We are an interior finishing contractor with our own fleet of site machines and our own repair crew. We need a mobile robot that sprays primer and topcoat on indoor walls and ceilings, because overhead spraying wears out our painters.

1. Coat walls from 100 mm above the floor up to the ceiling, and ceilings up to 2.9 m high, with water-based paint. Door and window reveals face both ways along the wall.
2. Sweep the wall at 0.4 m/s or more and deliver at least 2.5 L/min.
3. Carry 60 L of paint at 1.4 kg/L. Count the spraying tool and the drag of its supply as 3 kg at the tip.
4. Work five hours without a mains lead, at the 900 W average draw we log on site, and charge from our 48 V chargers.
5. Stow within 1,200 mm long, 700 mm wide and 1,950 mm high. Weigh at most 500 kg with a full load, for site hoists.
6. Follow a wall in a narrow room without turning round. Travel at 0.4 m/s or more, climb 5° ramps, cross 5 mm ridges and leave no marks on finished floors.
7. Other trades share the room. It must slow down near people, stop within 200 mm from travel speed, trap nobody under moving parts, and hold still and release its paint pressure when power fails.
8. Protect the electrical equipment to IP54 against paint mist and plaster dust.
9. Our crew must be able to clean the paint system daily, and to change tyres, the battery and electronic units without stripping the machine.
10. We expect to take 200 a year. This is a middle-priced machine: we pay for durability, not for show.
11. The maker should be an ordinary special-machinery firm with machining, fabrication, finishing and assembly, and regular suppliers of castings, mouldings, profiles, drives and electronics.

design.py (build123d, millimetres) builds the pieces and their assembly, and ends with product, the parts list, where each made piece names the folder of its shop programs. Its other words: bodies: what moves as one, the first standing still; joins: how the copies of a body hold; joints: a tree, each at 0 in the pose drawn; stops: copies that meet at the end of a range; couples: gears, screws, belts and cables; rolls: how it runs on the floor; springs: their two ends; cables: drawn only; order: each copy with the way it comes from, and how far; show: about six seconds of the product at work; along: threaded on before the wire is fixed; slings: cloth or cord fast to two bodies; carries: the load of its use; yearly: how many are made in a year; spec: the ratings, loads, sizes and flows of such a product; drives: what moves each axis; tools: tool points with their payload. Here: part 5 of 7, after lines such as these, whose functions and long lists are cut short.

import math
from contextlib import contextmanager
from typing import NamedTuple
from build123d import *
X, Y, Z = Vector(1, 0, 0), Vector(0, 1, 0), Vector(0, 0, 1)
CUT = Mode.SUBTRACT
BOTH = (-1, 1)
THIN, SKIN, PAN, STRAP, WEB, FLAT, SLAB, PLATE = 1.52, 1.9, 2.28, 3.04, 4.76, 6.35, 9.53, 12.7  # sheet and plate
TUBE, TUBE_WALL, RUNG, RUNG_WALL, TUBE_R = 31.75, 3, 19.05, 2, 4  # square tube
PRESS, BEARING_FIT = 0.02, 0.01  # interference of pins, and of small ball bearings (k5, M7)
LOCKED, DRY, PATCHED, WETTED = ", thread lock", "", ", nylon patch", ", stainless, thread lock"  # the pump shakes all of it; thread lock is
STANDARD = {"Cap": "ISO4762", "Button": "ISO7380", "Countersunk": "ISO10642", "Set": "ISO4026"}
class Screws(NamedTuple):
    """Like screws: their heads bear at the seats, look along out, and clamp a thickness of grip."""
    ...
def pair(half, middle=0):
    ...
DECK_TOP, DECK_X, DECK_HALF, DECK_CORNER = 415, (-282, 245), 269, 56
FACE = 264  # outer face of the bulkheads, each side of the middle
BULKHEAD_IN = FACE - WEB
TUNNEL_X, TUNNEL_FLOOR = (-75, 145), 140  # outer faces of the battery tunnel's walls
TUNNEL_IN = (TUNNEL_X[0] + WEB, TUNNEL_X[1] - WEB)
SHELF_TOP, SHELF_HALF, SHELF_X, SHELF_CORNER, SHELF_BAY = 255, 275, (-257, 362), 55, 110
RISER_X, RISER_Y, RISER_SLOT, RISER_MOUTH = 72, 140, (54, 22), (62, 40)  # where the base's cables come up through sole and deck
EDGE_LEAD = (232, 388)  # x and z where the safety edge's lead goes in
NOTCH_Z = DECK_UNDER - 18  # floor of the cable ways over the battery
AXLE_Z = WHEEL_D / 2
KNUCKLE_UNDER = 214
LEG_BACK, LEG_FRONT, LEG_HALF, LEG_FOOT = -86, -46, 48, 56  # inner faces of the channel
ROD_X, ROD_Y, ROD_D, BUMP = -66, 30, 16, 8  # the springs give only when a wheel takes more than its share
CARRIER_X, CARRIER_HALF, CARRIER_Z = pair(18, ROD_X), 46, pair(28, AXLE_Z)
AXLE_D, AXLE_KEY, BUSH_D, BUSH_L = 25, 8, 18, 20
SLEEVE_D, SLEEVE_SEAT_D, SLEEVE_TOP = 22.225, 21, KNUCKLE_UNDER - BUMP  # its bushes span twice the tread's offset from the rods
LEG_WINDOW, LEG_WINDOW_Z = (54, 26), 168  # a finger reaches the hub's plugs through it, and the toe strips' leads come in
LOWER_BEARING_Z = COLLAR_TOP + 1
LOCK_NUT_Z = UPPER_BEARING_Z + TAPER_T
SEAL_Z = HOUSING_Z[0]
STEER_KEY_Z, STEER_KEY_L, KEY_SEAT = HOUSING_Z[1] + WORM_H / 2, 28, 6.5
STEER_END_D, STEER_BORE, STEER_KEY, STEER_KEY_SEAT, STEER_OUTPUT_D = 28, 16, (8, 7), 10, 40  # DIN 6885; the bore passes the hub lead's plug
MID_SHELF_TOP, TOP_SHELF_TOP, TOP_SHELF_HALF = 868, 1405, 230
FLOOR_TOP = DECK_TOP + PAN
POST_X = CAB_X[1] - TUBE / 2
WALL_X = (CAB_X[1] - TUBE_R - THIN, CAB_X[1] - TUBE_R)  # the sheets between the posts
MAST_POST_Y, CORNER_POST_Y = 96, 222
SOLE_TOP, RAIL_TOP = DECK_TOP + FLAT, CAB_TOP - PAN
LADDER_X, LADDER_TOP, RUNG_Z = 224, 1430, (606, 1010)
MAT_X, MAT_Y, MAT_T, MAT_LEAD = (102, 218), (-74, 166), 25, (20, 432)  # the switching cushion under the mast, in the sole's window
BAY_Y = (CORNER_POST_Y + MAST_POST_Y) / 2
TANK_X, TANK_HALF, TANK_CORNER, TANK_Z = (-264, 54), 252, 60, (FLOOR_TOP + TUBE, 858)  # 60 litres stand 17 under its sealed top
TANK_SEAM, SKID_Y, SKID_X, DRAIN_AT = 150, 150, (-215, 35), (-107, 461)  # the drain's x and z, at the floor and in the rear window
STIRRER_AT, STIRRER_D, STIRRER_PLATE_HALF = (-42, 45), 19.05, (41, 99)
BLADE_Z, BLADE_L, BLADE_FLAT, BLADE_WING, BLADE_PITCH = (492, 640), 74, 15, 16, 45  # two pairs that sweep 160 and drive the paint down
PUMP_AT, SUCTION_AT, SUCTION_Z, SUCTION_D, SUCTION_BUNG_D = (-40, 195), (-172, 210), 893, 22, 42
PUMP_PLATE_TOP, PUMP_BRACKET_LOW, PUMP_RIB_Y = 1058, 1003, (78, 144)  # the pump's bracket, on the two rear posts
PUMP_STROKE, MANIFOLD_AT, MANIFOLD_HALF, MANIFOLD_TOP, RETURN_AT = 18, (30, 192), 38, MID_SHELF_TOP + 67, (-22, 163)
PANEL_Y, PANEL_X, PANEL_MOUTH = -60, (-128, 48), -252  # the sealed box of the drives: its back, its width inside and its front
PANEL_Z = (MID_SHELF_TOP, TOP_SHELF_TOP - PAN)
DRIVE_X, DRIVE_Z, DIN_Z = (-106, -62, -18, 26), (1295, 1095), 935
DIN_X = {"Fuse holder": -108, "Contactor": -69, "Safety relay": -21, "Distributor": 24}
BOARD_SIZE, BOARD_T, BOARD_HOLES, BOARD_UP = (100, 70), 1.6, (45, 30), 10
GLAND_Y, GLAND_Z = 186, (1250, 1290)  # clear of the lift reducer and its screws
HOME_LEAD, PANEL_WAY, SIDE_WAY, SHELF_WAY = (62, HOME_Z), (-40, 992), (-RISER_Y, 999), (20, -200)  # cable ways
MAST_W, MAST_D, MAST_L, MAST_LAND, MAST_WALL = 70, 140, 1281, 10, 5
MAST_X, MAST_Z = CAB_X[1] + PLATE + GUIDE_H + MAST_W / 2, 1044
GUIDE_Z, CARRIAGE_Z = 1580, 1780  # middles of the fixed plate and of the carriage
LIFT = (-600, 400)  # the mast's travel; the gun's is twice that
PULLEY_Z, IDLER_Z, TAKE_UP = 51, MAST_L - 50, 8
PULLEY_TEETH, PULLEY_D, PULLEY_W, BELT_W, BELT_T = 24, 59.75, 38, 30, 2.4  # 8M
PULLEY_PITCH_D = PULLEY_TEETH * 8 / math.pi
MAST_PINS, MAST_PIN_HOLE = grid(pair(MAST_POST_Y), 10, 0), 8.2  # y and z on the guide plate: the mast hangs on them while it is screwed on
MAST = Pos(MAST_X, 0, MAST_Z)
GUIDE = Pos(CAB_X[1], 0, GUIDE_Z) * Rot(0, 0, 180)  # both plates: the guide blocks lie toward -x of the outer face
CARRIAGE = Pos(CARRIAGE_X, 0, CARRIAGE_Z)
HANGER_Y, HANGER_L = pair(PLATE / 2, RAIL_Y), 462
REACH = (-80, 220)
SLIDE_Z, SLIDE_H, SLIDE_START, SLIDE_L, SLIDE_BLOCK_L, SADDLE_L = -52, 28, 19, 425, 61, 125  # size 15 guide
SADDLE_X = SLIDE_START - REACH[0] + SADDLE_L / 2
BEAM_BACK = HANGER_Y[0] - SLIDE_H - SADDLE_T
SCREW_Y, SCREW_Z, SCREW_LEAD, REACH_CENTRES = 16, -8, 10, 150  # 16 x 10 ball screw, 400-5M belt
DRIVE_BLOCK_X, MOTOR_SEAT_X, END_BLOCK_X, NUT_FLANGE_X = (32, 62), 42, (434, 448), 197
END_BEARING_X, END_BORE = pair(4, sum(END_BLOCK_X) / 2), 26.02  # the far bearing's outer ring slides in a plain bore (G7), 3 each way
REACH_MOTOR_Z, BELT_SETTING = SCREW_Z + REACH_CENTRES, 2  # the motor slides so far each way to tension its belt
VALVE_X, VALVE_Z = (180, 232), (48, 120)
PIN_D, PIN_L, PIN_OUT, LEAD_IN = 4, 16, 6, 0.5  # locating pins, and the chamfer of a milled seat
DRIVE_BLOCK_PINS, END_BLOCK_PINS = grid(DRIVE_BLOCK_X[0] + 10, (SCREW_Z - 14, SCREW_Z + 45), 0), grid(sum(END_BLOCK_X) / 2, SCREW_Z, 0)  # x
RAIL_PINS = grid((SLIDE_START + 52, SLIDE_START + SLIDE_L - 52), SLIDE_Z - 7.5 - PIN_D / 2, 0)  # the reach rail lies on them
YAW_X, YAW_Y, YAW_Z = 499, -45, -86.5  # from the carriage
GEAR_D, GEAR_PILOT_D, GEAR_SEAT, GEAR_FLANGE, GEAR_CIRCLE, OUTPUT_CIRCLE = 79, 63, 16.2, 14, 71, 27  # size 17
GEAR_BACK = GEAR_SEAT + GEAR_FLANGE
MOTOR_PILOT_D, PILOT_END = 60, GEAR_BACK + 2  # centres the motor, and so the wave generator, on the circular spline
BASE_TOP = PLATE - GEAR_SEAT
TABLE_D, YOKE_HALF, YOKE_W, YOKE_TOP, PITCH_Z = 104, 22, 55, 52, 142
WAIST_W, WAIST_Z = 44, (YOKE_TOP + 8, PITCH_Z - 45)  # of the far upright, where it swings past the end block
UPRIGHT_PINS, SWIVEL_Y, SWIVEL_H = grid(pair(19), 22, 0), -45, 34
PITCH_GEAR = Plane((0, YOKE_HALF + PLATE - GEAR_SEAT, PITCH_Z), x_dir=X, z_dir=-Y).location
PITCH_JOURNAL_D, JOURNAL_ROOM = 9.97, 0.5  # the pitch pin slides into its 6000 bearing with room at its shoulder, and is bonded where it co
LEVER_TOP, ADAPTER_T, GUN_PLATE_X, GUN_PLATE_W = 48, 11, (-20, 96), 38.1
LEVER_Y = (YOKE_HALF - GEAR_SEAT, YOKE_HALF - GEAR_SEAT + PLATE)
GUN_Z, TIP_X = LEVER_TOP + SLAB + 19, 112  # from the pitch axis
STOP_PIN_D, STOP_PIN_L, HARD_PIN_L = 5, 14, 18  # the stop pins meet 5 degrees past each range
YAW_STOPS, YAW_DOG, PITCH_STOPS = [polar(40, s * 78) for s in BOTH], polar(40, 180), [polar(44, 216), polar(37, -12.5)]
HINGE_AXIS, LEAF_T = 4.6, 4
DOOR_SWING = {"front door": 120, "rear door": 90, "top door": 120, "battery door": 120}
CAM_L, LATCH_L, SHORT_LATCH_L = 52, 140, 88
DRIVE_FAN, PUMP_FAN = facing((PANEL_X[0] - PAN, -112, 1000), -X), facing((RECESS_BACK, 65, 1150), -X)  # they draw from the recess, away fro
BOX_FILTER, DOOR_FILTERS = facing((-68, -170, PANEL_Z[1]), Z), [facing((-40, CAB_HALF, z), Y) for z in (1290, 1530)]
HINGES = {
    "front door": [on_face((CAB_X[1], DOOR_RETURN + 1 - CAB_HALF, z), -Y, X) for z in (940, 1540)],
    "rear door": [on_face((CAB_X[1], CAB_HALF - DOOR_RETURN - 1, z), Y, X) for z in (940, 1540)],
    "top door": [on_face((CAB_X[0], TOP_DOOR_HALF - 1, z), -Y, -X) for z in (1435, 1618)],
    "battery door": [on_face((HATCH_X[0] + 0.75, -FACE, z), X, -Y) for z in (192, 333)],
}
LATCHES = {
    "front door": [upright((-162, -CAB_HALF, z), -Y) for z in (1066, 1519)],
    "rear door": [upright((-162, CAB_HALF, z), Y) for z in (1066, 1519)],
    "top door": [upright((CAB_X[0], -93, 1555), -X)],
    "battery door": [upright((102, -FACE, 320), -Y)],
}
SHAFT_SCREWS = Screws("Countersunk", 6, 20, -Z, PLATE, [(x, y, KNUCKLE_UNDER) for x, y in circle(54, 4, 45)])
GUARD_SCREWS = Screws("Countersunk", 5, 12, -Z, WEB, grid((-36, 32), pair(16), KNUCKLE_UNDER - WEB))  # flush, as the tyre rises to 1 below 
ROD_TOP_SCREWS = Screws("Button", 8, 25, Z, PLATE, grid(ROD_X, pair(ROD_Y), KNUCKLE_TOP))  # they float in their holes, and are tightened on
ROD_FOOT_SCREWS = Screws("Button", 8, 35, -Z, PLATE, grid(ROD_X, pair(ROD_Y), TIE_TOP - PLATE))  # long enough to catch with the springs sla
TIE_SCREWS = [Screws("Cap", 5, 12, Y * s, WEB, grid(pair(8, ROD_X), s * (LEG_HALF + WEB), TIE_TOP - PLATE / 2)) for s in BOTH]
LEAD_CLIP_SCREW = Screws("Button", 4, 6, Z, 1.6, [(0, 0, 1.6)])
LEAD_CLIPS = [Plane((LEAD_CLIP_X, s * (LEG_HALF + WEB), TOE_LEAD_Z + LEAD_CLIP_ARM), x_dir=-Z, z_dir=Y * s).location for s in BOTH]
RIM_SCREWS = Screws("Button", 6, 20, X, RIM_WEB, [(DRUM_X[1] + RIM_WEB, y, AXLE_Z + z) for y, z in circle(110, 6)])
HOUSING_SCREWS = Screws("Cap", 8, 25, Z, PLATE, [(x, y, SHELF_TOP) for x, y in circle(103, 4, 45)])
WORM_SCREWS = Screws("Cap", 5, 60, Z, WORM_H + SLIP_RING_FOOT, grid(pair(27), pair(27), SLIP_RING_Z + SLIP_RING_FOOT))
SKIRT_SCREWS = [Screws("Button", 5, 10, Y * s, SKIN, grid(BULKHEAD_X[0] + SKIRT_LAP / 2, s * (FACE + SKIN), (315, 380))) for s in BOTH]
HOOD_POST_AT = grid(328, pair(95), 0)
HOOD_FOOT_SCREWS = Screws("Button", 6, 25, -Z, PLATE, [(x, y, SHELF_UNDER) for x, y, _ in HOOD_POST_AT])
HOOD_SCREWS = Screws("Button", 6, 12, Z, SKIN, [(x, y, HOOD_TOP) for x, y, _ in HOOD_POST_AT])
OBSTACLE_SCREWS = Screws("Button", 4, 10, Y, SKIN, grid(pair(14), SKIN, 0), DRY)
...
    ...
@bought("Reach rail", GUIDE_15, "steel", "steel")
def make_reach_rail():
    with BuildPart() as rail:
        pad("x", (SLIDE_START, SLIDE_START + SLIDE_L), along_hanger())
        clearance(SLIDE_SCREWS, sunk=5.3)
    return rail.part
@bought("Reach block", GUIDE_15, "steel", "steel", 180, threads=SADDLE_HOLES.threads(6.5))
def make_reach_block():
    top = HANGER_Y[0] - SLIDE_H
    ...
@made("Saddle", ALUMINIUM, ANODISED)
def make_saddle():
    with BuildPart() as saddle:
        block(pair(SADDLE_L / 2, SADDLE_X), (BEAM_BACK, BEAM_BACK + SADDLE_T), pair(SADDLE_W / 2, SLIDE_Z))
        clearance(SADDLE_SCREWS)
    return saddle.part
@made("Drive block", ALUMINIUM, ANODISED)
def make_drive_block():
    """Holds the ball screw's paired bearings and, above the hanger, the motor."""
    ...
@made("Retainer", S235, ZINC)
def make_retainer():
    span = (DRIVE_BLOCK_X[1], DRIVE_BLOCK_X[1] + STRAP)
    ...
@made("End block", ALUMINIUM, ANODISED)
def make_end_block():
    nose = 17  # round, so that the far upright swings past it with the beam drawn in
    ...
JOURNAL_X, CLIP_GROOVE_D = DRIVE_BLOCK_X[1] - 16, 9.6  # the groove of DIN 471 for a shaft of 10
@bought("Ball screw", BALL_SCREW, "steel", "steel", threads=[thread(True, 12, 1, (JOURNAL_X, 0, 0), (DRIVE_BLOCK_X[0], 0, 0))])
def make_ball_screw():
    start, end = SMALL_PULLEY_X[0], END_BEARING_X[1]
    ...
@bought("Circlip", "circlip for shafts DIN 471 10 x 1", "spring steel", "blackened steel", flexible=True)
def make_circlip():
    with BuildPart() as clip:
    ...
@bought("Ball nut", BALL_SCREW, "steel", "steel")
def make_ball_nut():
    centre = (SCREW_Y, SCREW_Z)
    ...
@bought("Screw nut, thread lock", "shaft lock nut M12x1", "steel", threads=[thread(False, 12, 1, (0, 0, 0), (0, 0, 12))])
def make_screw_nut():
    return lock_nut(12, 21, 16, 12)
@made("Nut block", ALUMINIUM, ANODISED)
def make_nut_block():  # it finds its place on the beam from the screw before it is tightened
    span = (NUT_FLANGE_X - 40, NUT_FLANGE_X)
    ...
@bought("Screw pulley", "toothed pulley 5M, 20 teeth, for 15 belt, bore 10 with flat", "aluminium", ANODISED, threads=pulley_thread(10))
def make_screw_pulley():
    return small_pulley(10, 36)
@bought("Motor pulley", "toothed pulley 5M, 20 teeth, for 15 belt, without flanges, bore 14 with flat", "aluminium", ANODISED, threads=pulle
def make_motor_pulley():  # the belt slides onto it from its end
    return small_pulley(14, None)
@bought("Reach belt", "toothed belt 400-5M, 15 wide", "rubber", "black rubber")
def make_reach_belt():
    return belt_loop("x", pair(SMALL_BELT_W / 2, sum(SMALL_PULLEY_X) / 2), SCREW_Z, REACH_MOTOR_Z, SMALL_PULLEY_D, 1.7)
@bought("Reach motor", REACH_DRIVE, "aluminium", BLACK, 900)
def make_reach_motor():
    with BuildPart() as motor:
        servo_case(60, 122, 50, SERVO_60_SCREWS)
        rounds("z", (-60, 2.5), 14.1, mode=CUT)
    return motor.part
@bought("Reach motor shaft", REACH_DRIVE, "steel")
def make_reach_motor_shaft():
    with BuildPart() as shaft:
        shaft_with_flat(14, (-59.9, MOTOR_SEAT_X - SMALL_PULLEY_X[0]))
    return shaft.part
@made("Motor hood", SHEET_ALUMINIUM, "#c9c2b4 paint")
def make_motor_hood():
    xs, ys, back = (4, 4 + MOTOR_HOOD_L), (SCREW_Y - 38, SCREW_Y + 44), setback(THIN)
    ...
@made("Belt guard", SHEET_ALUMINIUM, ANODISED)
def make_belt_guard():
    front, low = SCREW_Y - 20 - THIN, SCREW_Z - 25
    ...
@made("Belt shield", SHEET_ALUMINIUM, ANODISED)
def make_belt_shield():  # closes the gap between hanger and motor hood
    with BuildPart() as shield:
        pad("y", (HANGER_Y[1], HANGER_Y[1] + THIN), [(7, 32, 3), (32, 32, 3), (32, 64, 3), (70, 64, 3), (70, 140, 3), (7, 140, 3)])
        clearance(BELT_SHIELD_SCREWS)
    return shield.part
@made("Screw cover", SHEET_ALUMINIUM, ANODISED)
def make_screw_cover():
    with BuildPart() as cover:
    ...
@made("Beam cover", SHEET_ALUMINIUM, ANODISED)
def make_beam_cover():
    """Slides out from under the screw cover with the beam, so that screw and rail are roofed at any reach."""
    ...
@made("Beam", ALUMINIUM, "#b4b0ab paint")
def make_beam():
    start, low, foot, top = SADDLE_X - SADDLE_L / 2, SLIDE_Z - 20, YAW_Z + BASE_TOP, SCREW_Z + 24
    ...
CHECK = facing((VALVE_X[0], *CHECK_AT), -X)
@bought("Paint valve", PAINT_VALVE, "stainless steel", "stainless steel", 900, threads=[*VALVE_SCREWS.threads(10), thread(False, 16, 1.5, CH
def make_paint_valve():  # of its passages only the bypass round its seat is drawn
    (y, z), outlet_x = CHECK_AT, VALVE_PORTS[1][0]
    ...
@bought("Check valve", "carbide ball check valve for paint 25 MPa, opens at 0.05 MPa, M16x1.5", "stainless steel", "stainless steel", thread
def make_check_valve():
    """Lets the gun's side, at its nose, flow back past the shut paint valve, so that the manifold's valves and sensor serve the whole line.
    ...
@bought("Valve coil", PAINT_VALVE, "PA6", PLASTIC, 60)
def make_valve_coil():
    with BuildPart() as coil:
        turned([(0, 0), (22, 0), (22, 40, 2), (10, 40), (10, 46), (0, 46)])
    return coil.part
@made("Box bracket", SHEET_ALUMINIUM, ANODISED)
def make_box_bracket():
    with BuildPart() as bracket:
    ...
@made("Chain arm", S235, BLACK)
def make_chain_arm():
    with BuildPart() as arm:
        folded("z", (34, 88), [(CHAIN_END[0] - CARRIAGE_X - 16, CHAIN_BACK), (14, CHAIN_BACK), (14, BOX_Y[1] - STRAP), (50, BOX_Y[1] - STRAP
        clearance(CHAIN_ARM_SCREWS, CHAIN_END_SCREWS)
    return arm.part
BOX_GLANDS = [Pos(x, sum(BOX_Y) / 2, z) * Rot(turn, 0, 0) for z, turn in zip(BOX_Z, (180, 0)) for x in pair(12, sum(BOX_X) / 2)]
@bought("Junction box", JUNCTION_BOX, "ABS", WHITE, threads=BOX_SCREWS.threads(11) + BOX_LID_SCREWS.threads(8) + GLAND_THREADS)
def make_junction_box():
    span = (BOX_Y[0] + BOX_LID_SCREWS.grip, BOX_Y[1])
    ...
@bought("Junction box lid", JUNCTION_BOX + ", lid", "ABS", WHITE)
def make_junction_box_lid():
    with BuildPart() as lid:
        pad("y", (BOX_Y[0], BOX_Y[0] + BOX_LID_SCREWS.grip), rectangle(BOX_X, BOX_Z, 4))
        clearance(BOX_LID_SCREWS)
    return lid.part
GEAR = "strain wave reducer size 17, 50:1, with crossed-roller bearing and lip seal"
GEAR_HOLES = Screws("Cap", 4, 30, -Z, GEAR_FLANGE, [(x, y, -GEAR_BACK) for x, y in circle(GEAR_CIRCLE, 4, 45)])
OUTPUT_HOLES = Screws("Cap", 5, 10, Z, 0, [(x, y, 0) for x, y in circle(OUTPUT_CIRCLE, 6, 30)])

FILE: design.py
@bought("Circular spline", GEAR, "steel", "blackened steel", 420)
def make_circular_spline():  # with the bearing's outer ring
    with BuildPart() as spline:
        turned([(40.1, -1.2), (GEAR_PILOT_D - 1, -1.2), (GEAR_PILOT_D, -1.7), (GEAR_PILOT_D, -GEAR_SEAT), (GEAR_D, -GEAR_SEAT), (GEAR_D, -GEAR_BACK), (MOTOR_PILOT_D, -GEAR_BACK),
                (MOTOR_PILOT_D, 0.5 - PILOT_END), (MOTOR_PILOT_D - 1, -PILOT_END), (43.2, -PILOT_END), (43.2, -10.5), (48.1, -7), (40.1, -3)])
        clearance(GEAR_HOLES)
    return spline.part


@bought("Flexspline", GEAR, "steel", "steel", threads=OUTPUT_HOLES.threads(9))
def make_flexspline():  # with the output flange and the bearing's inner ring
    with BuildPart() as spline:
        turned([(10, 0), (40, 0), (40, -3.05), (47.9, -7), (43, -10.5), (43, 0.5 - GEAR_BACK), (41.6, 0.5 - GEAR_BACK), (41.6, -11), (10, -11)])
        tapped(OUTPUT_HOLES, through=9)
    return spline.part


WAVE_Z = (1 - GEAR_BACK, 10 - GEAR_BACK)
WAVE_SCREW = Screws("Cap", 3, 8, Z, 2, [(0, 0, WAVE_Z[1] + 2)])


@bought("Wave generator", GEAR, "steel", "steel")
def make_wave_generator():
    with BuildPart() as wave:
        rounds("z", WAVE_Z, 41.5)
        rounds("z", (WAVE_Z[1], WAVE_Z[1] + WAVE_SCREW.grip), 18)
        flat_bore("z", WAVE_Z, 8)
        clearance(WAVE_SCREW)
    return wave.part


@made("Wrist base", ALUMINIUM, ANODISED)
def make_wrist_base():
    span, back = (-GEAR_SEAT, BASE_TOP), BEAM_BACK - YAW_Y + 4
    with BuildPart() as base:
        pad("z", span, [(-175, back - 24, 5), (-70, -10, 20), (-46, -46, 20), (46, -46, 20), (46, 46, 20), (-46, 46, 12), (-60, back, 12), (-175, back, 5)])
        rounds("z", span, GEAR_PILOT_D + 0.03, mode=CUT)
        lead_in("z", span[0], GEAR_PILOT_D + 0.03, (0, 0), 1)
        rounds("z", span, STOP_PIN_D - PRESS, YAW_STOPS, CUT)
        clearance(BASE_SCREWS)
        tapped(GEAR_SCREWS[6], through=PLATE)
    return base.part


YAW_DRIVE = "right-angle servo gearmotor 48 V 200 W, bevel 1:1, with absolute encoder"
YAW_MOTOR_Z = -GEAR_BACK - 36


@bought("Yaw bevel box", YAW_DRIVE, "aluminium", "#26272a paint", 450)
def make_yaw_bevel_box():
    with BuildPart() as box:
        turned([(0, -GEAR_BACK), (GEAR_D, -GEAR_BACK), (GEAR_D, -GEAR_BACK - 6), (58, -GEAR_BACK - 6), (58, YAW_MOTOR_Z - 26, 8), (0, YAW_MOTOR_Z - 26)])
        turned([(0, 0), (38, 0), (38, -42), (58, -48), (58, -76), (0, -76)], "x", (0, YAW_MOTOR_Z))
        rounds("z", (-GEAR_BACK - 30, -GEAR_BACK), 8.1, mode=CUT)
        rounds("z", (-PILOT_END - 0.3, -GEAR_BACK), MOTOR_PILOT_D + 0.02, mode=CUT)
        clearance(GEAR_SCREWS[6])
    return box.part


@bought("Yaw motor", YAW_DRIVE, "aluminium", "#33374a paint", 900)
def make_yaw_motor():
    with BuildPart() as motor:
        pad("x", (-160, -76), rectangle(pair(30), pair(30, YAW_MOTOR_Z), 9))
        turned([(0, -160), (54, -160), (54, -192, 3), (0, -192)], "x", (0, YAW_MOTOR_Z))
        block((-186, -172), pair(7), (YAW_MOTOR_Z - 40, YAW_MOTOR_Z - 24))  # keyed plug
    return motor.part


@bought("Yaw motor shaft", YAW_DRIVE, "steel", threads=WAVE_SCREW.threads(8))
def make_yaw_motor_shaft():
    with BuildPart() as shaft:
        shaft_with_flat(8, (-GEAR_BACK - 29.9, WAVE_Z[1]))
        tapped(WAVE_SCREW, through=8)
    return shaft.part


@made("Yaw table", ALUMINIUM, "#e4e4e2 paint")
def make_yaw_table():
    with BuildPart() as table:
        turned([(0, -4), (9, -4), (9.97, -3.5), (9.97, 0), (TABLE_D - 2, 0), (TABLE_D, 1), (TABLE_D, PLATE - 1), (TABLE_D - 2, PLATE), (0, PLATE)])
        rounds("z", (0, PLATE), STOP_PIN_D - PRESS, [YAW_DOG], CUT)
        clearance(OUTPUT_SCREWS[YOKE_TOP])
        tapped(SWIVEL_STUD, through=PLATE)
    return table.part


@made("Yoke block", ALUMINIUM, ANODISED)
def make_yoke_block():
    with BuildPart() as part:
        pad("z", (PLATE, YOKE_TOP), rectangle(pair(YOKE_W / 2), pair(YOKE_HALF), 2))
        clearance(OUTPUT_SCREWS[YOKE_TOP])
        tapped(*UPRIGHT_SCREWS)
        for s in BOTH:
            pin_hole(s * YOKE_HALF, -s, PIN_D - PRESS, PIN_L - PIN_OUT + 2, UPRIGHT_PINS)
    return part.part


@bought("Hose swivel", "angle swivel 25 MPa, 1/4 NPSM, with M8 stud", "stainless steel", "stainless steel", threads=[thread(True, 8, 1.25, (0, 0, 0), (0, 0, -SWIVEL_STUD.length))])
def make_hose_swivel():  # its side port turns about an upright axis, as the yaw does
    with BuildPart() as swivel:
        turned([(0, -SWIVEL_STUD.length), (8, -SWIVEL_STUD.length), (8, 0), (14, 0), (14, 5), (19, 5), (19, 25), (14, 27), (14, SWIVEL_H), (0, SWIVEL_H)])
    return swivel.part


@made("Near upright", ALUMINIUM, "#e4e4e2 paint")
def make_near_upright():
    span = (-YOKE_HALF - PLATE, -YOKE_HALF)
    with BuildPart() as part:
        pad("y", span, rectangle(pair(YOKE_W / 2), (PLATE, PITCH_Z + 22), 6))
        rounds("y", span, 21, [(0, PITCH_Z)], CUT)
        rounds("y", (span[0], span[0] + 8), 26 - BEARING_FIT, [(0, PITCH_Z)], CUT)
        lead_in("y", span[0], 26 - BEARING_FIT, (0, PITCH_Z), 1)
        rounds("y", span, PIN_D + PRESS, UPRIGHT_PINS, CUT)
        clearance(UPRIGHT_SCREWS[0])
    return part.part


@made("Far upright", ALUMINIUM, "#6d6e72 paint")
def make_far_upright():
    span, half = (YOKE_HALF, YOKE_HALF + PLATE), GEAR_D / 2 + 2
    with BuildPart() as part:
        pad("y", span, mirrored([(YOKE_W / 2, PLATE, 3), (YOKE_W / 2, YOKE_TOP, 6), *[(WAIST_W / 2, z, 6) for z in WAIST_Z], (half, PITCH_Z - 33, 6), (half, PITCH_Z + half, half - 1)], "v"))
        rounds("y", span, GEAR_PILOT_D + 0.03, [(0, PITCH_Z)], CUT)
        lead_in("y", span[1], GEAR_PILOT_D + 0.03, (0, PITCH_Z), -1)
        rounds("y", span, PIN_D + PRESS, UPRIGHT_PINS, CUT)
        rounds("y", span, STOP_PIN_D - PRESS, [(x, PITCH_Z + z) for x, z in PITCH_STOPS], CUT)
        clearance(UPRIGHT_SCREWS[1])
        tapped(GEAR_SCREWS[ADAPTER_T].moved(PITCH_GEAR), through=PLATE)
    return part.part


@made("Motor adapter", ALUMINIUM, "#6d6e72 paint")
def make_motor_adapter():
    top, low, recess, floor = -GEAR_BACK, -GEAR_BACK - ADAPTER_T, MOTOR_PILOT_D + 0.02, -PILOT_END - 0.3
    with BuildPart() as adapter:
        turned([(31, low), (GEAR_D - 1, low), (GEAR_D, low + 0.5), (GEAR_D, top), (recess + 0.6, top), (recess, top - 0.3), (recess, floor), (30.03, floor), (30.03, low + 0.5)])
        clearance(GEAR_SCREWS[ADAPTER_T])
        tapped(SERVO_40_SCREWS.moved(Pos(0, 0, low)), through=ADAPTER_T)
    return adapter.part


PITCH_DRIVE = "servo motor 48 V 100 W, 40 frame, with brake 0.35 N m and absolute encoder"


@bought("Pitch motor", PITCH_DRIVE, "aluminium", "#4c4d50 paint", 520)
def make_pitch_motor():
    with BuildPart() as motor:
        servo_case(40, 105, 30, SERVO_40_SCREWS)
        rounds("z", (-50, 2.5), 8.1, mode=CUT)
    return motor.part


PITCH_WAVE_SCREW = WAVE_SCREW.moved(Pos(0, 0, GEAR_BACK + ADAPTER_T))


@bought("Pitch motor shaft", PITCH_DRIVE, "steel", threads=PITCH_WAVE_SCREW.threads(8))
def make_pitch_motor_shaft():
    with BuildPart() as shaft:
        shaft_with_flat(8, (-49.9, ADAPTER_T + GEAR_BACK + WAVE_Z[1]))
        tapped(PITCH_WAVE_SCREW, through=8)
    return shaft.part


LEVER_SCREWS = OUTPUT_SCREWS[PLATE + 5].moved(Pos(0, 0, -PITCH_Z) * PITCH_GEAR)


@made("Gun lever", ALUMINIUM, ANODISED)
def make_gun_lever():
    with BuildPart() as lever:
        pad("y", LEVER_Y, [(-20, -20, 19), (20, -20, 19), (20, LEVER_TOP), (-20, LEVER_TOP)])
        rounds("y", LEVER_Y, 10, mode=CUT)
        clearance(LEVER_SCREWS)
        tapped(GUN_PLATE_SCREWS)
    return lever.part


@made("Pitch pin", STAINLESS, "stainless steel")
def make_pitch_pin():
    """Centres the lever on the gear's output and runs in the near upright's bearing; about the gear's output face."""
    end = 2 * (YOKE_HALF + PLATE) - GEAR_SEAT
    shoulder = end - BEARINGS["6000"][2] - JOURNAL_ROOM
    with BuildPart() as pin:
        turned([(0, -4), (9, -4), (9.98, -3.5), (9.98, PLATE), (38, PLATE), (38, PLATE + 5), (13, PLATE + 5), (13, shoulder), (PITCH_JOURNAL_D, shoulder), (PITCH_JOURNAL_D, end - LEAD_IN), (9, end), (0, end)])
        clearance(OUTPUT_SCREWS[PLATE + 5])
    return pin.part


@made("Gun plate", ALUMINIUM, "#e4e4e2 paint")
def make_gun_plate():
    with BuildPart() as plate:
        block(GUN_PLATE_X, pair(GUN_PLATE_W / 2), (LEVER_TOP, LEVER_TOP + SLAB))
        clearance(GUN_PLATE_SCREWS, GUN_SCREWS)
    return plate.part


SPRAY_GUN = "automatic airless spray gun 25 MPa, normally closed needle, solenoid 24 V, tip 0.74"


@bought("Gun", SPRAY_GUN, "stainless steel", "stainless steel", threads=GUN_SCREWS.threads(8))
def make_gun():
    with BuildPart() as gun:
        pad("x", (40, 86), rectangle(pair(15), (LEVER_TOP + SLAB, GUN_Z + 12), 2))
        rounds("x", (86, 94), 22.2, [(0, GUN_Z)])  # 7/8-14 thread for the tip guard
        rounds("x", (50, 94), 3, [(0, GUN_Z)], CUT)
        tapped(GUN_SCREWS, through=8)
    return gun.part


@bought("Gun solenoid", SPRAY_GUN, "aluminium", "#e4e4e2 paint", 220)
def make_gun_solenoid():
    with BuildPart() as solenoid:
        turned([(0, -2), (32, -2, 3), (32, 34), (24, 40), (0, 40)], "x", (0, GUN_Z))
        pad("z", (GUN_Z + 10, GUN_Z + 44), rectangle((2, 28), pair(13), 4))  # its plug
    return solenoid.part


@bought("Gun inlet", SPRAY_GUN, "stainless steel", "blackened steel")
def make_gun_inlet():  # swivel, 1/4 NPSM
    with BuildPart() as inlet:
        pad("z", (GUN_Z + 12, GUN_Z + 32), rectangle((48, 84), pair(12), 5))
        rounds("z", (GUN_Z + 32, GUN_Z + 42), 15, [(76, 0)])
        rounds("z", (GUN_Z + 12, GUN_Z + 42), 5, [(76, 0)], CUT)
    return inlet.part


@bought("Tip guard", SPRAY_GUN, "PA6", "#5a5b5e plastic")
def make_tip_guard():  # with its reversible carbide tip, 0.74
    with BuildPart() as guard:
        turned([(22.2, 87), (30, 87), (30, 98), (22, 102), (22, TIP_X), (6, TIP_X), (0.74, TIP_X - 6), (0.74, 100), (3, 94), (22.2, 94)], "x", (0, GUN_Z))
        for s in BOTH:
            pad("z", pair(4, GUN_Z), [(104, s * 9), (TIP_X + 14, s * 22), (TIP_X + 14, s * 18), (TIP_X - 2, s * 9)])
        pad("z", (GUN_Z + 9, GUN_Z + 24), rectangle((102, 108), pair(8), 2))
    return guard.part


# ================================================================ places and order of assembly
PLACES, BODIES, JOINS, JOINTS, STOPS, COUPLES, SPRINGS, DRIVEN, WHEELS = {}, {"base": []}, [], [], [], [], [], [], []
HERE = Location()
ON_X, ON_Y = Rot(0, 90, 0), Rot(-90, 0, 0)  # turn a piece's z onto that axis
BENCHES = [{"steps": [], "frame": HERE, "body": "base"}]


def world(point):
    return (BENCHES[-1]["frame"] * Pos(point)).position


def heading(way):
    return world(way) - world((0, 0, 0))


@contextmanager
def within(frame=HERE, body=None):
    """What follows is placed in this frame and moves with this body."""
    BENCHES.append({**BENCHES[-1], "frame": BENCHES[-1]["frame"] * frame, "body": body or BENCHES[-1]["body"]})
    yield
    BENCHES.pop()


@contextmanager
def group(name, way, travel=None, frame=HERE, body=None, **more):
    """What follows is built aside and then put on as one."""
    with within(frame, body):
        BENCHES[-1]["steps"] = steps = []
        yield
    BENCHES[-1]["steps"].append({"group": name, "steps": steps})
    step([f"@{name}"], way, travel, **more)


def copy(name, place=HERE, body=None):
    PLACES.setdefault(name, []).append(BENCHES[-1]["frame"] * place)
    label = f"{name}-{len(PLACES[name])}"
    BODIES.setdefault(body or BENCHES[-1]["body"], []).append(label)
    return label


def step(copies, way=None, travel=None, **more):
    """One step: from a way over a travel, or along a list of moves."""
    moves = {} if way is None else {"path": [heading(move) for move in way]} if isinstance(way, list) else {"from": heading(way), "travel": travel}
    BENCHES[-1]["steps"].append({"put": list(copies), **moves, **more})
    return copies


def put(name, way=None, travel=None, at=HERE, body=None, **more):
    return step([copy(name, at, body)], way, travel, **more)[0]


def put_all(name, way, travel, places, body=None):
    return step([copy(name, place, body) for place in places], way, travel)


def put_unit(parts, way=None, travel=None, at=HERE):
    """The parts of a bought unit: names, or (name, body) for those that move."""
    return step([copy(part, at) if isinstance(part, str) else copy(part[0], at, part[1]) for part in parts], way, travel)

def fasten(screws, frames=(HERE,), body=None, then=()):
    """then: further moves, for screws that can't come straight from outside."""
    PIECES[screws.name] = {"bought": f"{STANDARD[screws.head]} M{screws.d}x{screws.length}", **({"material": STAINLESS, "finish": "stainless steel"} if screws.grade == WETTED else {})}
    moved = at_each(screws, frames)
    way, travel = moved[0].out, screws.length + 4
    return step([copy(screws.name, place, body) for s in moved for place in s.places()], [way * travel, *then] if then else way, travel)


def behind(screws, wall=0):
    """Where the nuts of these screws stand."""
    return [place * Rot(180, 0, 0) for place in screws.places(screws.grip + wall)]


def put_sheet(name, way=None, travel=None):
    """A sheet with its clinch nuts, which are pressed in first."""
    wall, patterns = CLINCHED[name]
    grade = HARDENED if PIECES[name]["material"] == STAINLESS else ""
    with group(f"{name.lower()} with its nuts", way, travel):
        sheet = put(name)
        for screws in patterns:
            join("press", sheet, *put_all(f"Clinch nut M{screws.d}{grade}", -screws.out, 8, behind(screws, wall)))
    return sheet


def set_rivet_nuts(screws, tubes):
    """tubes: the copy that each screw goes into."""
    nuts = put_all(f"Rivet nut M{screws.d}", screws.out, 16, screws.places(screws.grip))
    JOINS.extend([nut, tube, "crimp"] for nut, tube in zip(nuts, tubes))


def bearing(code, way, travel, at, inner=None, outer=None, pressed=()):
    """pressed: the pieces that its inner and its outer ring are pressed on or in."""
    rings = put_unit([(f"Bearing {code} inner ring", inner), (f"Bearing {code} outer ring", outer)], way, travel, at)
    JOINS.extend([ring, seat, "press"] for ring, seat in zip(rings, pressed) if seat)
    return rings


def join(how, copy, *others):
    JOINS.extend([copy, other, how] for other in others)


def joint(name, kind, on, at, axis, travel=None, moves=None, **more):
    JOINTS.append({"name": name, "type": kind, "on": on, "moves": moves or name, "at": world(at), "axis": heading(axis), **({"range": travel} if travel else {}), **more})


def drive(name, by, rated, peak, speed, brake=False):
    DRIVEN.append({"joint": name, "by": by, "rated": rated, "peak": peak, "speed": speed, "brake": brake})


def stop(name, at, *between):
    STOPS.append({"joint": name, "at": at, "between": between})


def build_chassis():
    deck = put("Deck")
    walls = put_all("Tunnel wall", -Z, 300, [Pos(TUNNEL_X[0]), Pos(TUNNEL_IN[1])])
    floor = put_sheet("Tunnel floor", -Z, 40)
    ribs = [put("Left rib", -Z, 300, Pos(TUNNEL_X[0]) * Rot(0, 0, 180)), put("Right rib", -Z, 300, Pos(TUNNEL_X[1]))]
    shelves = [put("Left wheel shelf", -Z, 150), put("Right wheel shelf", -Z, 150)]
    ends = [put("Front bulkhead", -Y, 60, Pos(0, -FACE)), put("Rear bulkhead", Y, 60, Pos(0, BULKHEAD_IN))]
    join("weld", deck, *walls, *ribs, *ends)
    for wall, rib_plate, shelf in zip(walls, ribs, shelves):
        join("weld", wall, floor, rib_plate, shelf, *ends)
        join("weld", shelf, rib_plate, *ends)
    for wall, x in zip(walls, (TUNNEL_X[0], TUNNEL_IN[1])):
        join("clamp", wall, *put_all("Edge trim", [Z * 8, X * math.copysign(20, x)], None, [Pos(x, y, NOTCH_Z) for y in pair(RISER_Y)]))
    for screws in CLEAT_SCREWS:
        for place in behind(screws):
            put("Cable cleat", [screws.out * -12, X * math.copysign(260, place.position.X)], at=place)
        fasten(screws)
    return deck


def build_wheel_module(name, frame, turned_over):
    knuckle, carrier, wheel = f"{name} steering", f"{name} suspension", f"{name} wheel"
    rods_at = [Pos(ROD_X, y) for y in pair(ROD_Y)]
    with group(f"{name} module", -Z, 320, frame, knuckle):
        plate = put("Knuckle plate")
        join("weld", plate, put("Knuckle leg", -Z, 30))
        put("Leg grommet", -X, 20, Plane((LEG_BACK, 0, LEG_WINDOW_Z), x_dir=Z, z_dir=-X).location)
        shaft = put("Steering shaft", Z, 30)
        fasten(SHAFT_SCREWS)
        join("press", shaft, put("Hub lead plug", -Z, 140))
        put_all("Guide rod", X, 130, rods_at)
        fasten(ROD_TOP_SCREWS)
        springs = put_all("Wheel spring", -Z, 170, [at * Pos(0, 0, CARRIER_Z[1]) for at in rods_at])
        with group(f"{name} carrier", -Z, 170, body=carrier):
            block_copy = put("Axle carrier")
            sleeves = put_all("Guide sleeve", Z, 70, rods_at)
            join("press", block_copy, *sleeves)
            for sleeve_copy, at in zip(sleeves, rods_at):
                join("press", sleeve_copy, put("Bush", Z, 30, at * Pos(0, 0, SLEEVE_TOP - BUSH_L)), put("Bush", -Z, 30, at * Pos(0, 0, CARRIER_Z[0])))
        ties = put_all("Tie bar", -Z, 30, [Pos(ROD_X) * Rot(0, 0, turn) for turn in (180, 0)])
        for screws in (ROD_FOOT_SCREWS, *TIE_SCREWS):
            fasten(screws)
        guard = put("Mudguard", X, 110)
        fasten(GUARD_SCREWS)
        join("glue", guard, put("Toe strip", Y, 20), put("Toe strip", -Y, 20, Rot(0, 0, 180)))
        for clip in LEAD_CLIPS:
            with within(clip):
                put("Lead clip", Z, 20)
                fasten(LEAD_CLIP_SCREW)
        with group(f"{name} hub", X, 160, body=wheel):
            hub = put_unit([("Hub stator", carrier), "Hub drum"])
            with group(f"{name} tread", X, 90):
                tread = [put("Rim"), put("Tyre", in_place="poured")]  # injected round the rim
                join("overmould", *tread[::-1])
            fasten(RIM_SCREWS)
        put("Axle nut, thread lock", -X, 30, Pos(CARRIER_X[0], 0, AXLE_Z) * Rot(0, -90, 0), carrier)
        with group(f"{name} housing", Z, 120, body="base"):
            housing = put("Steering housing")
            for way, at in ((-Z, Pos(0, 0, LOWER_BEARING_Z)), (Z, Pos(0, 0, LOCK_NUT_Z) * Rot(180, 0, 0))):
                join("press", housing, put_unit([("Bearing cone", knuckle), "Bearing race"], way, 40, at)[1])
            join("press", housing, put("Shaft seal", -Z, 20, Pos(0, 0, SEAL_Z)))
        put("Steering nut, thread lock", Z, 70, Pos(0, 0, LOCK_NUT_Z))
        put("Steering key", X, 60, Pos(STEER_KEY_SEAT, 0, STEER_KEY_Z))
    with within(frame):
        fasten(HOUSING_SCREWS)
        box, _, output = put_unit(["Steering gearbox", "Steering motor", ("Steering output", knuckle)], [Z * 56, X * 200], at=Pos(0, 0, STEER_KEY_Z) * Rot(180 * turned_over, 0, 0))
        put_unit(["Slip ring", ("Slip ring rotor", knuckle)], [Z * 14, X * 200])
        fasten(WORM_SCREWS)
        joint(knuckle, "hinge", "base", (0, 0, LOCK_NUT_Z), Z, [-135, 135])
        joint(carrier, "slide", knuckle, (ROD_X, 0, AXLE_Z), Z, [0, BUMP])
        joint(wheel, "hinge", carrier, (0, 0, AXLE_Z), heading(X))
        for spring, y in zip(springs, pair(ROD_Y)):
            SPRINGS.append({"copy": spring, "from": [carrier, world((ROD_X, y, CARRIER_Z[1]))], "to": [knuckle, world((ROD_X, y, KNUCKLE_UNDER))]})
    stop(carrier, BUMP, sleeves[0], plate)
    stop(carrier, 0, block_copy, ties[0])
    drive(knuckle, [box, output], 30, 60, 90)
    drive(wheel, hub, 20, 50, 286, brake=True)
    WHEELS.append([wheel, tread[1]])


def hang(door, path, **more):
    """A door with its hinges and latches."""
    latches, short = [], door == "battery door"
    kind, length, thickness = ("Short latch", SHORT_LATCH_L, WEB) if short else ("Latch", LATCH_L, SKIN)
    with group(door, path, body=door, **more):
        sheet = (put if short else put_sheet)(door.capitalize())
        if door == "front door":
            join("glue", sheet, put("Door gasket", Y, 30))
        if door == "rear door":
            put_all("Door filter", Y, 30, DOOR_FILTERS)
            fasten(AIR_SCREWS["large"], DOOR_FILTERS)
        for k, frame in enumerate(LATCHES[door], 1):
            name = f"{door} latch {k}"
            with within(frame):
                parts = put_unit([f"{kind} body", (f"{kind} handle", name)], -Y, 40)
                fasten(latch_screws(length, thickness))
                put({"top door": "Cranked cam", "front door": "Ramped cam"}.get(door, "Latch cam"), Y, 30, Rot(0, 180 * (door == "front door"), 0), name)
                fasten(CAM_SCREW, body=name)
                joint(name, "hinge", door, (0, 0, 0), Y if door == "top door" else -Y, [0, 90], holds_by=parts)
            latches.append(name)
        for frame in HINGES[door]:
            with within(frame):
                put_unit([("Hinge leaf", "base"), "Hinge wing"], -Y, 30)
                fasten(HINGE_SCREWS[1])
    fasten(POST_HINGE_SCREWS if door in ("front door", "rear door") else HINGE_SCREWS[-1], HINGES[door], then=[X * 10, Y * 60] if door == "rear door" else ())
    with within(HINGES[door][0]):
        joint(door, "hinge", "base", (0, -HINGE_AXIS, 0), -Z, [0, DOOR_SWING[door]], after={name: 90 for name in latches}, holds_by="hand")


def close_base():
    for k, frame in enumerate(LEFT_SENSORS, 1):
        with group(f"left sensor {k}", -X, 100, frame):
            join("press", put("Sensor bracket"), *put_all("Clinch nut M4", Z, 8, behind(SENSOR_FOOT_SCREWS, SKIN)))
            put("Obstacle sensor", -Y, 30)
            fasten(OBSTACLE_SCREWS)
    fasten(SENSOR_FOOT_SCREWS, LEFT_SENSORS)
    put_all("Hood post", Z, 30, [Pos(x, y, SHELF_TOP) for x, y, _ in HOOD_POST_AT])
    fasten(HOOD_FOOT_SCREWS)
    with group("hood", X, 140):
        put("Steering hood")
        for frame in END_SENSORS + RIGHT_SENSORS:
            with within(frame):
                put("Obstacle sensor", -Y, 30)
                fasten(OBSTACLE_SCREWS)
    fasten(HOOD_SCREWS)
    put("Skirt", -X, 200)
    for screws in SKIRT_SCREWS:
        fasten(screws)
    for name, frames, patterns, way in (("Left bumper", LEFT_BUMPERS, LEFT_BUMPER_SCREWS, -X), ("Right bumper", [RIGHT_BUMPER], RIGHT_BUMPER_SCREWS, X)):
        for frame in frames:
            with within(frame):
                rail = put(f"{name} rail", way, 160)
                for screws in patterns:
                    fasten(screws)
                join("snap", rail, put(name, way, 160))
    put("Earthing strap", -Z, 20)
    fasten(STRAP_SCREW)
    put("Plate grommet", -Y, 20, Pos(EDGE_LEAD[0], -FACE, EDGE_LEAD[1]) * ON_Y)
    put("Battery", -Y, 540)
    fasten(BATTERY_SCREWS)
    with group("rear cover", Y, 60):
        put_sheet("Rear cover")
        for name, frame in zip(("Isolator", "Charge socket"), SOCKETS):
            put(name, Y, 40, frame)
        fasten(SOCKET_SCREWS, SOCKETS)
        put("Charge relay", -Y, 30)
        fasten(CHARGE_RELAY_SCREWS)
    fasten(REAR_COVER_SCREWS)


def build_frame(deck):
    dowels = put_all("Dowel", Z, 30, [Pos(x, y, SOLE_TOP - 16) for x, y in DOWELS_AT])
    join("press", deck, *dowels)
    with group("frame", Z, 40):
        sole = put("Sole")
        names = ("Front corner post", "Mast post", "Mast post", "Rear corner post")
        posts = [put(name, Z, 30, Pos(POST_X, y)) for name, y in zip(names, POST_ROW)]
        join("weld", sole, *posts)
        rail = put("Top rail", Z, 30, Pos(POST_X, 0, RAIL_TOP - TUBE / 2))
        join("weld", rail, *posts)
        for k, (name, y) in enumerate((("Front wall", -BAY_Y), ("Middle wall", 0), ("Rear wall", BAY_Y))):
            join("weld", put(name, X, 200, Pos(0, y)), *posts[k:k + 2])
        ladders = []
        for y, post_copy in ((-MAST_POST_Y, posts[1]), (CORNER_POST_Y, posts[3])):
            bars = [put("Ladder foot", Z, 30, Pos(0, y, SOLE_TOP + TUBE / 2))]
            bars += put_all("Rung", X, 30, [Pos(0, y + (TUBE - RUNG) / 2, z) for z in RUNG_Z])
            upright_copy = put("Ladder post", X, 30, Pos(LADDER_X, y))
            bars.append(put("Ladder head", Z, 30, Pos(0, y, LADDER_TOP - TUBE / 2)))
            join("weld", upright_copy, sole, *bars)
            join("weld", post_copy, *bars)
            ladders.append(bars)
        for screws, tubes in ((MID_SHELF_SCREWS, posts), (TOP_SHELF_SCREWS, posts), (ROOF_SCREWS, [rail] * 3), (CHAIN_FOOT_SCREWS, [rail] * 2), (SPLASH_SCREWS, ladders[0][:3] * 2)):
            set_rivet_nuts(screws, tubes)
        set_rivet_nuts(PUMP_BRACKET_SCREWS, [posts[2]] * 2 + [posts[3]] * 2)
        for screws, bar in zip(at_each(CLIP_FOOT_SCREWS, CLIPS), ladders[0]):
            set_rivet_nuts(screws, [bar] * 2)
        for door, post_copy in (("front door", posts[0]), ("rear door", posts[3])):
            for screws in at_each(POST_HINGE_SCREWS, HINGES[door]):
                set_rivet_nuts(screws, [post_copy] * 2)
        for y, bars in zip((-MAST_POST_Y, CORNER_POST_Y), ladders):
            join("press", bars[-1], put("Tube plug", X, 20, Pos(LADDER_X + TUBE / 2, y, LADDER_TOP - TUBE / 2)))
    fasten(SOLE_SCREWS._replace(seats=SOLE_SCREWS.seats[:4]), then=[X * -60])
    fasten(SOLE_SCREWS._replace(seats=SOLE_SCREWS.seats[4:]))
    join("glue", sole, *put_all("Riser bush", -Z, 24, [Pos(RISER_X, y, DECK_TOP) * Rot(0, 0, 90) for y in pair(RISER_Y)]))
    join("glue", deck, put("Switching mat", Z, 30))
    put_all("Guard clip", -Y, 60, CLIPS)
    fasten(CLIP_FOOT_SCREWS, CLIPS)
    put_sheet("Splash guard", Y, 60)
    fasten(SPLASH_SCREWS)
    fasten(CLIP_SCREWS, CLIPS)
    put_all("Wall grommet", X, 20, [Pos(WALL_X[0], *at) * ON_X for at in (HOME_LEAD, MAT_LEAD)])
    for name, z in zip(("Large gland", "Gland"), GLAND_Z):
        with within(Pos(WALL_X[1], GLAND_Y, z) * ON_X):
            put(name, Z, 30)
            put(f"{name} nut", -Z, 40, Pos(0, 0, -THIN) * Rot(180, 0, 0))


def build_tank():
    put_sheet("Floor pan", -X, 400)
    fasten(FLOOR_SCREWS)
    with group("tank", [Z * 30, X * -400]):
        bottom = put("Tank bottom")
        skids = put_all("Tank skid", -Z, 30, [Pos(0, y, FLOOR_TOP + TUBE / 2) for y in pair(SKID_Y)])
        join("weld", bottom, *skids)
        walls = [put("Tank wall", Z, 30), put("Rear tank wall", Z, 30)]
        join("weld", walls[1], put("Drain cock", Y, 30))
        sides = [put("Tank side", -X, 30, Pos(TANK_X[0])), put("Tank side", X, 30, Pos(TANK_X[1] - THIN))]
        with group("tank top with its nuts", Z, 30):
            top = put("Tank top")
            for screws in TANK_TOP_SCREWS:
                join("weld", top, *put_all(f"Weld nut M{screws.d}", -Z, 8, behind(screws, PAN)))
            join("weld", top, put("Sensor socket", -Z, 20, Pos(*LEVEL_AT, TANK_Z[1] - PAN - LEVEL_SOCKET_H)))
        for end in (bottom, top):
            join("weld", end, *walls, *sides)
        for wall in walls:
            join("weld", wall, *sides)
        set_rivet_nuts(TANK_SCREWS, skids * 2)
        put("Hose grommet", Z, 20, Pos(*RETURN_AT, TANK_Z[1] - PAN))
    fasten(TANK_SCREWS)
    return top


def build_pump_bay(tank_top):
    with group("middle shelf", -X, 400):
        put_sheet("Middle shelf")
        put("Hose grommet", Z, 20, Pos(*RETURN_AT, MID_SHELF_TOP - PAN))
    fasten(MID_SHELF_SCREWS)
    with group("stirrer", Z, 620):
        put("Stirrer plate")
        by = put_unit(["Stirrer motor", ("Stirrer output", "stirrer")], Z, 40)
        fasten(STIRRER_MOTOR_SCREWS)
        with within(body="stirrer"):
            with group("impeller", -Z, 40):
                shaft = put("Stirrer shaft")
                for s in BOTH:
                    join("weld", shaft, *put_all("Stirrer blade", Y * s, 30, [Pos(*STIRRER_AT, z) * Rot(0, 0, 90 - 90 * s) for z in BLADE_Z]))
            fasten(STIRRER_SET_SCREW)
    fasten(STIRRER_PLATE_SCREWS)
    joint("stirrer", "hinge", "base", (*STIRRER_AT, TANK_Z[1]), -Z)
    drive("stirrer", by, 3, 6, 360)
    with group("manifold", Z, 40):
        put("Manifold")
        put("Relief valve", -X, 20, RELIEF)
        put("Dump valve", Z, 20, DUMP)
    fasten(MANIFOLD_SCREWS)
    with group("pump on its bracket", -X, 340):
        plates = [put("Pump plate"), put("Pump back plate", -Z, 30)]
        join("weld", *plates)
        for rib_plate in put_all("Pump rib", -Z, 60, [Pos(0, y) for y in PUMP_RIB_Y]):
            join("weld", rib_plate, *plates)
        with group("pump on its mounts", [Z * 2, Y * 240]):
            pump = put_unit(["Pump drive", ("Pump rod", "pump"), "Pump cylinder", "Throat packing", "Packing nut", "Intake valve", "Intake ball"])
            put_all("Pump mount", -Z, 30, MOUNT_STUDS.places())
        fasten(PUMP_SCREWS)
    fasten(PUMP_BRACKET_SCREWS, then=[Y * 8, X * -340])
    put("Level sensor", Z, 30, Pos(*LEVEL_AT, TANK_Z[1]))
    tube, bung = put_unit(["Suction tube", "Suction bung"], Z, 430)
    join("press", bung, tube, tank_top)
    joint("pump", "slide", "base", (*PUMP_AT, PISTON_Z), Z, pair(PUMP_STROKE / 2))
    # 15 MPa take 3,020 N on the way down and 2,690 on the way up. At 440 strokes a minute, gear and crank give 3,050 N at mid-stroke from 35 A, and 5,200 from 60 A; the speed is the rod's mean
    drive("pump", pump[:2], 3050, 5200, 270)


def build_electrics():
    with group("drives' box", -Y, 260):
        join("weld", put_sheet("Drive panel"), put_sheet("Left box side", -X, 30), put("Right box side", X, 30))
        put("Panel grommet", Y, 20, Pos(PANEL_WAY[0], PANEL_Y, PANEL_WAY[1]) * ON_Y)
        put("Side grommet", X, 20, Plane((PANEL_X[1], *SIDE_WAY), x_dir=Y, z_dir=X).location)
        put("Shelf grommet", Z, 20, Pos(*SHELF_WAY, PANEL_Z[1] - PAN) * Rot(0, 0, 90))
        for name, frame in (("Drive fan", DRIVE_FAN), ("Box filter", BOX_FILTER)):
            with within(frame):
                put(name, Z, 30)
                fasten(AIR_SCREWS["small"])
        put_all("Dual drive", -Y, 230, DRIVES[:6])
        put_all("Power drive", -Y, 230, DRIVES[6:])
        fasten(DRIVE_SCREWS, DRIVES)
        rail = put("DIN rail", -Y, 230)
        fasten(DIN_SCREWS)
        join("snap", rail, *[put(name, -Y, 230, Pos(x, PANEL_Y, DIN_Z)) for name, x in DIN_X.items()])
    fasten(PANEL_FOOT_SCREWS, then=[Z * 15, Y * -120])
    with group("recess", -X, 200):
        put_sheet("Recess liner")
        with within(PUMP_FAN):
            put("Pump fan", Z, 100)
            fasten(AIR_SCREWS["large"])
    with group("top shelf", Z, 330):
        put_sheet("Top shelf")
        with within(BOARD):
            put("Board case", Z, 30)
            fasten(BOARD_CASE_SCREWS)
            put("Output board", Z, 60, Pos(0, 0, BOARD_UP))
            fasten(BOARD_SCREWS)
            put("Board case lid", Z, 30)
            fasten(BOARD_LID_SCREWS)
        for name, at in CASE_AT.items():
            with within(Pos(*at, TOP_SHELF_TOP)):
                put(name, Z, 30)
                fasten(CASE_SCREWS[name])
        put("Tilt sensor", Z, 30)
        fasten(TILT_SCREWS)
    fasten(TOP_SHELF_SCREWS)
    fasten(PANEL_TOP_SCREWS)
    with within(BOX_FILTER):
        put("Vent cowl", Z, 40)
        fasten(COWL_SCREW)


def build_lift():
    """The belt's inner run is clamped to the frame and its outer run to the carriage, which so goes twice as far as the mast."""
    plates = {-1: (MAST.inverse() * GUIDE, "base"), 1: (MAST.inverse() * CARRIAGE, "carriage")}
    blocks, pads, grips = {}, {}, {}
    put("Home switch", X, 30)
    fasten(HOME_SCREWS)
    with group("mast", X, 300, MAST, "mast"):
        put("Mast")
        for side, rails in RAILS.items():
            put_all("Lift rail", X * side, 30, rails)
            fasten(RAIL_SCREWS, rails)
            frame, body = plates[side]
            with within(frame, body):
                blocks[side] = [put("Lift block", Z, MAST_L, place) for place in BLOCKS]
                grips[side] = put("Toothed plate", X, 60)
            pads[side] = []
            for k, place in enumerate(END_STOPS[side]):
                with group(f"{body} stop {k + 1}", X * side, 30, place):
                    join("glue", put("End stop"), pad_copy := put("Stop pad", -Z, 10))
                pads[side].append(pad_copy)
            fasten(END_STOP_SCREWS, END_STOPS[side])
        with within(body="lift pulley"):
            pulley = put("Lift pulley", -Z, 100, Pos(0, 0, PULLEY_Z))
            with group("lift shaft", Y, 140):
                put("Lift shaft")
                put_all("Key", X, 30, [Pos(KEY_SEAT, y, PULLEY_Z) * ON_Y for y in LIFT_KEY_Y])
            put("Pulley spacer", -Y, 70, Pos(0, SHAFT_END_Y[0] + 12, PULLEY_Z) * ON_Y)
            with group("bearing cup", -Y, 60):
                put("Bearing cup", body="mast")
                bearing("6004", Y, 30, Pos(0, SHAFT_END_Y[0], PULLEY_Z) * ON_Y, outer="mast")
        fasten(CUP_SCREWS)
        reducer, _, output = put_unit(["Lift reducer", "Lift motor", ("Lift output", "lift pulley")], Y, 110)
        fasten(REDUCER_SCREWS)
        for screws in SHAFT_END_SCREWS:
            put("End washer", screws.out, 50, screws.places(STRAP)[0], "lift pulley")
            fasten(screws, body="lift pulley")
        with within(Pos(0, 0, IDLER_Z)):
            with group("idler", Z, 100):
                idler = put("Idler", body="idler")
                for s in BOTH:
                    bearing("6002", Y * s, 30, Pos(0, s * (PULLEY_W / 2 - 9)) * Rot(-90 * s, 0, 0), outer="idler")
            put_all("Idler spacer", Z, 80, [Pos(0, s * PULLEY_W / 2) * Rot(-90 * s, 0, 0) for s in BOTH])
            put("Idler axle", Y, 160)
        belt = put("Lift belt", in_place="threaded")
        put("Mast cap", Z, 30)
        fasten(CAP_SCREWS)
        fasten(TENSION_SCREWS)
        put("Ceiling sensor", Z, 30)
        fasten(CEILING_SCREWS)
        put("Camera", Y, 30)
        fasten(CAMERA_SCREWS)
        put("Mast cover", -Y, 30)
        fasten(COVER_SCREWS)
        put("Home flag", Y, 30)
        fasten(FLAG_SCREWS)
        for side, (frame, body) in plates.items():
            with within(frame, body):
                put("Belt clamp", X, 60)
                if side < 0:
                    with group("guide plate", X, 30):
                        join("press", put("Guide plate"), *put_all("Dowel", X, 20, [Pos(1 - PLATE, y, z) * ON_X for y, z, _ in MAST_PINS]))
                else:
                    with group("carriage", X, 30):
                        put("Carriage plate")
                        with group("hanger", X, 30):
                            levels = [(HANGER_Y[0] - PIN_OUT, DRIVE_BLOCK_PINS + END_BLOCK_PINS), (HANGER_Y[1] - PIN_L, RAIL_PINS)]
                            join("press", put("Hanger"), *put_all("Locating pin", -Y, 20, [Pos(x, y, z) * ON_Y for y, pins in levels for x, z, _ in pins]))
                        fasten(HANGER_SCREWS)
                fasten(BLOCK_SCREWS, BLOCKS)
                fasten(CLAMP_SCREWS)
    fasten(GUIDE_SCREWS, [GUIDE], then=[X * -30])
    with within(MAST):
        joint("lift", "slide", "base", (-MAST_W / 2, 0, GUIDE_Z - MAST_Z), Z, LIFT, "mast")
        joint("carriage", "slide", "mast", (MAST_W / 2, 0, CARRIAGE_Z - MAST_Z), Z, LIFT)
        joint("lift pulley", "hinge", "mast", (0, 0, PULLEY_Z), -Y)
        joint("idler", "hinge", "mast", (0, 0, IDLER_Z), -Y)
    stop("lift", LIFT[0], blocks[-1][3], pads[-1][1])
    stop("lift", LIFT[1], blocks[-1][2], pads[-1][0])
    stop("carriage", LIFT[0], blocks[1][0], pads[1][0])
    stop("carriage", LIFT[1], blocks[1][1], pads[1][1])
    per_degree = math.pi * PULLEY_PITCH_D / 360
    COUPLES.append({"follows": "lift pulley", "drive": "lift", "ratio": 1 / per_degree, "between": [pulley, grips[-1]], "belt": belt})
    COUPLES.append({"follows": "carriage", "drive": "lift pulley", "ratio": per_degree, "between": [grips[1], pulley], "belt": belt})
    COUPLES.append({"follows": "idler", "drive": "lift pulley", "between": [idler, pulley], "belt": belt})
    drive("lift", [reducer, output], 1400, 3000, 250, brake=True)

def build_reach():
    axis, motor_axis = Pos(0, SCREW_Y, SCREW_Z), Pos(0, SCREW_Y, REACH_MOTOR_Z)
    put("Reach rail", -Y, 30)
    fasten(SLIDE_SCREWS)
    blocks = [put("Reach block", X, SLIDE_L, Pos(x), "beam") for x in SLIDE_BLOCK_X]
    buffers = put_all("Buffer", -Y, 30, SLIDE_STOP_SCREWS.places(SLIDE_STOP_SCREWS.grip))
    fasten(SLIDE_STOP_SCREWS)
    with group("reach drive", -Y, 180):
        put("Drive block")
        with group("ball screw", X, 80):
            screw, nut = step([copy("Ball screw", axis, "reach screw"), copy("Ball nut", body="beam")])
            put("Nut block", -X, 210, body="beam")
            fasten(NUT_SCREWS, body="beam")
            put("Retainer", -X, 70)
            for x in (JOURNAL_X + 8, JOURNAL_X):
                bearing("7001", -X, 70, axis * Pos(x) * ON_X, inner="reach screw")
            put("Screw nut, thread lock", -X, 50, axis * Pos(JOURNAL_X) * Rot(0, -90, 0), "reach screw")
        fasten(RETAINER_SCREWS)
        with within(axis, "reach screw"):
            screw_pulley = put("Screw pulley", -X, 40)
            fasten(PULLEY_SET_SCREWS[10])
        by = put_unit(["Reach motor", ("Reach motor shaft", "reach rotor")], X, 60, REACH_MOTOR)
        fasten(REACH_MOTOR_SCREWS)
        put_all("Lock nut", -X, 30, behind(REACH_MOTOR_SCREWS, MOTOR_SEAT_X - DRIVE_BLOCK_X[0]))
        with within(motor_axis, "reach rotor"):
            motor_pulley = put("Motor pulley", -X, 40)
            fasten(PULLEY_SET_SCREWS[14])
        belt = put("Reach belt", at=Pos(0, SCREW_Y), in_place="wound")  # laid round the flanged pulley and slid onto the plain one, with the motor let down
        put("End block", X, 30)
        bearing("6000", X, 30, axis * Pos(END_BEARING_X[0]) * ON_X, inner="reach screw", pressed=(screw, None))
        join("snap", screw, put("Circlip", X, 10, axis * Pos(END_BEARING_X[1]) * ON_X, "reach screw"))
    fasten(DRIVE_BLOCK_SCREWS)
    fasten(END_BLOCK_SCREWS)
    put("Belt guard", -Y, 120)
    fasten(BELT_GUARD_SCREWS)
    put("Belt shield", Y, 30)
    fasten(BELT_SHIELD_SCREWS)
    put("Screw cover", -Y, 120)
    fasten(SCREW_COVER_SCREWS)
    with group("paint valve", -Y, 80):
        step([copy("Paint valve"), *[copy("Valve coil", Pos(x, 24, VALVE_Z[1])) for x in pair(14, sum(VALVE_X) / 2)]])
        put("Check valve", -X, 30, CHECK)
    fasten(VALVE_SCREWS)
    put("Motor hood", Z, 100)
    fasten(MOTOR_HOOD_SCREWS)
    with within(body="beam"):
        put("Saddle", -Y, 80)
        with group("beam", -Y, 80):
            put("Beam")
            put("Beam cover", Y, 30)
            fasten(BEAM_COVER_SCREWS)
        fasten(SADDLE_SCREWS)
        fasten(NUT_BLOCK_SCREWS)
    joint("reach", "slide", "carriage", (SADDLE_X, HANGER_Y[0], SLIDE_Z), X, REACH, "beam")
    joint("reach screw", "hinge", "carriage", (JOURNAL_X, SCREW_Y, SCREW_Z), X)
    joint("reach rotor", "hinge", "carriage", (MOTOR_SEAT_X, SCREW_Y, REACH_MOTOR_Z), X)
    for end, block_copy, buffer in zip(REACH, blocks, buffers):
        stop("reach", end, block_copy, buffer)
    COUPLES.append({"follows": "reach screw", "drive": "reach", "ratio": -360 / SCREW_LEAD, "between": [screw, nut], "unit": True})
    COUPLES.append({"follows": "reach rotor", "drive": "reach screw", "between": [motor_pulley, screw_pulley], "belt": belt})
    drive("reach", by, 350, 1000, 300)


def build_junction_box():
    with group("junction box", X, 160):
        put_sheet("Box bracket")
        put("Chain arm", -Y, 30)
        fasten(CHAIN_ARM_SCREWS)
        put("Junction box", -Y, 80)
        fasten(BOX_SCREWS)
        for frame in BOX_GLANDS:
            with within(frame):
                put("Gland", Z, 30)
        put("Junction box lid", -Y, 30)
        fasten(BOX_LID_SCREWS)
    fasten(BRACKET_SCREWS)


def strain_wave(name, on):
    """The gear of one wrist axis, in the frame of its output face."""
    _, flexspline, wave = put_unit(["Circular spline", ("Flexspline", name), ("Wave generator", f"{name} rotor")], -Z, 50)
    joint(f"{name} rotor", "hinge", on, (0, 0, WAVE_Z[0]), Z)
    COUPLES.append({"follows": f"{name} rotor", "drive": name, "ratio": -50, "between": [wave, flexspline], "unit": True})
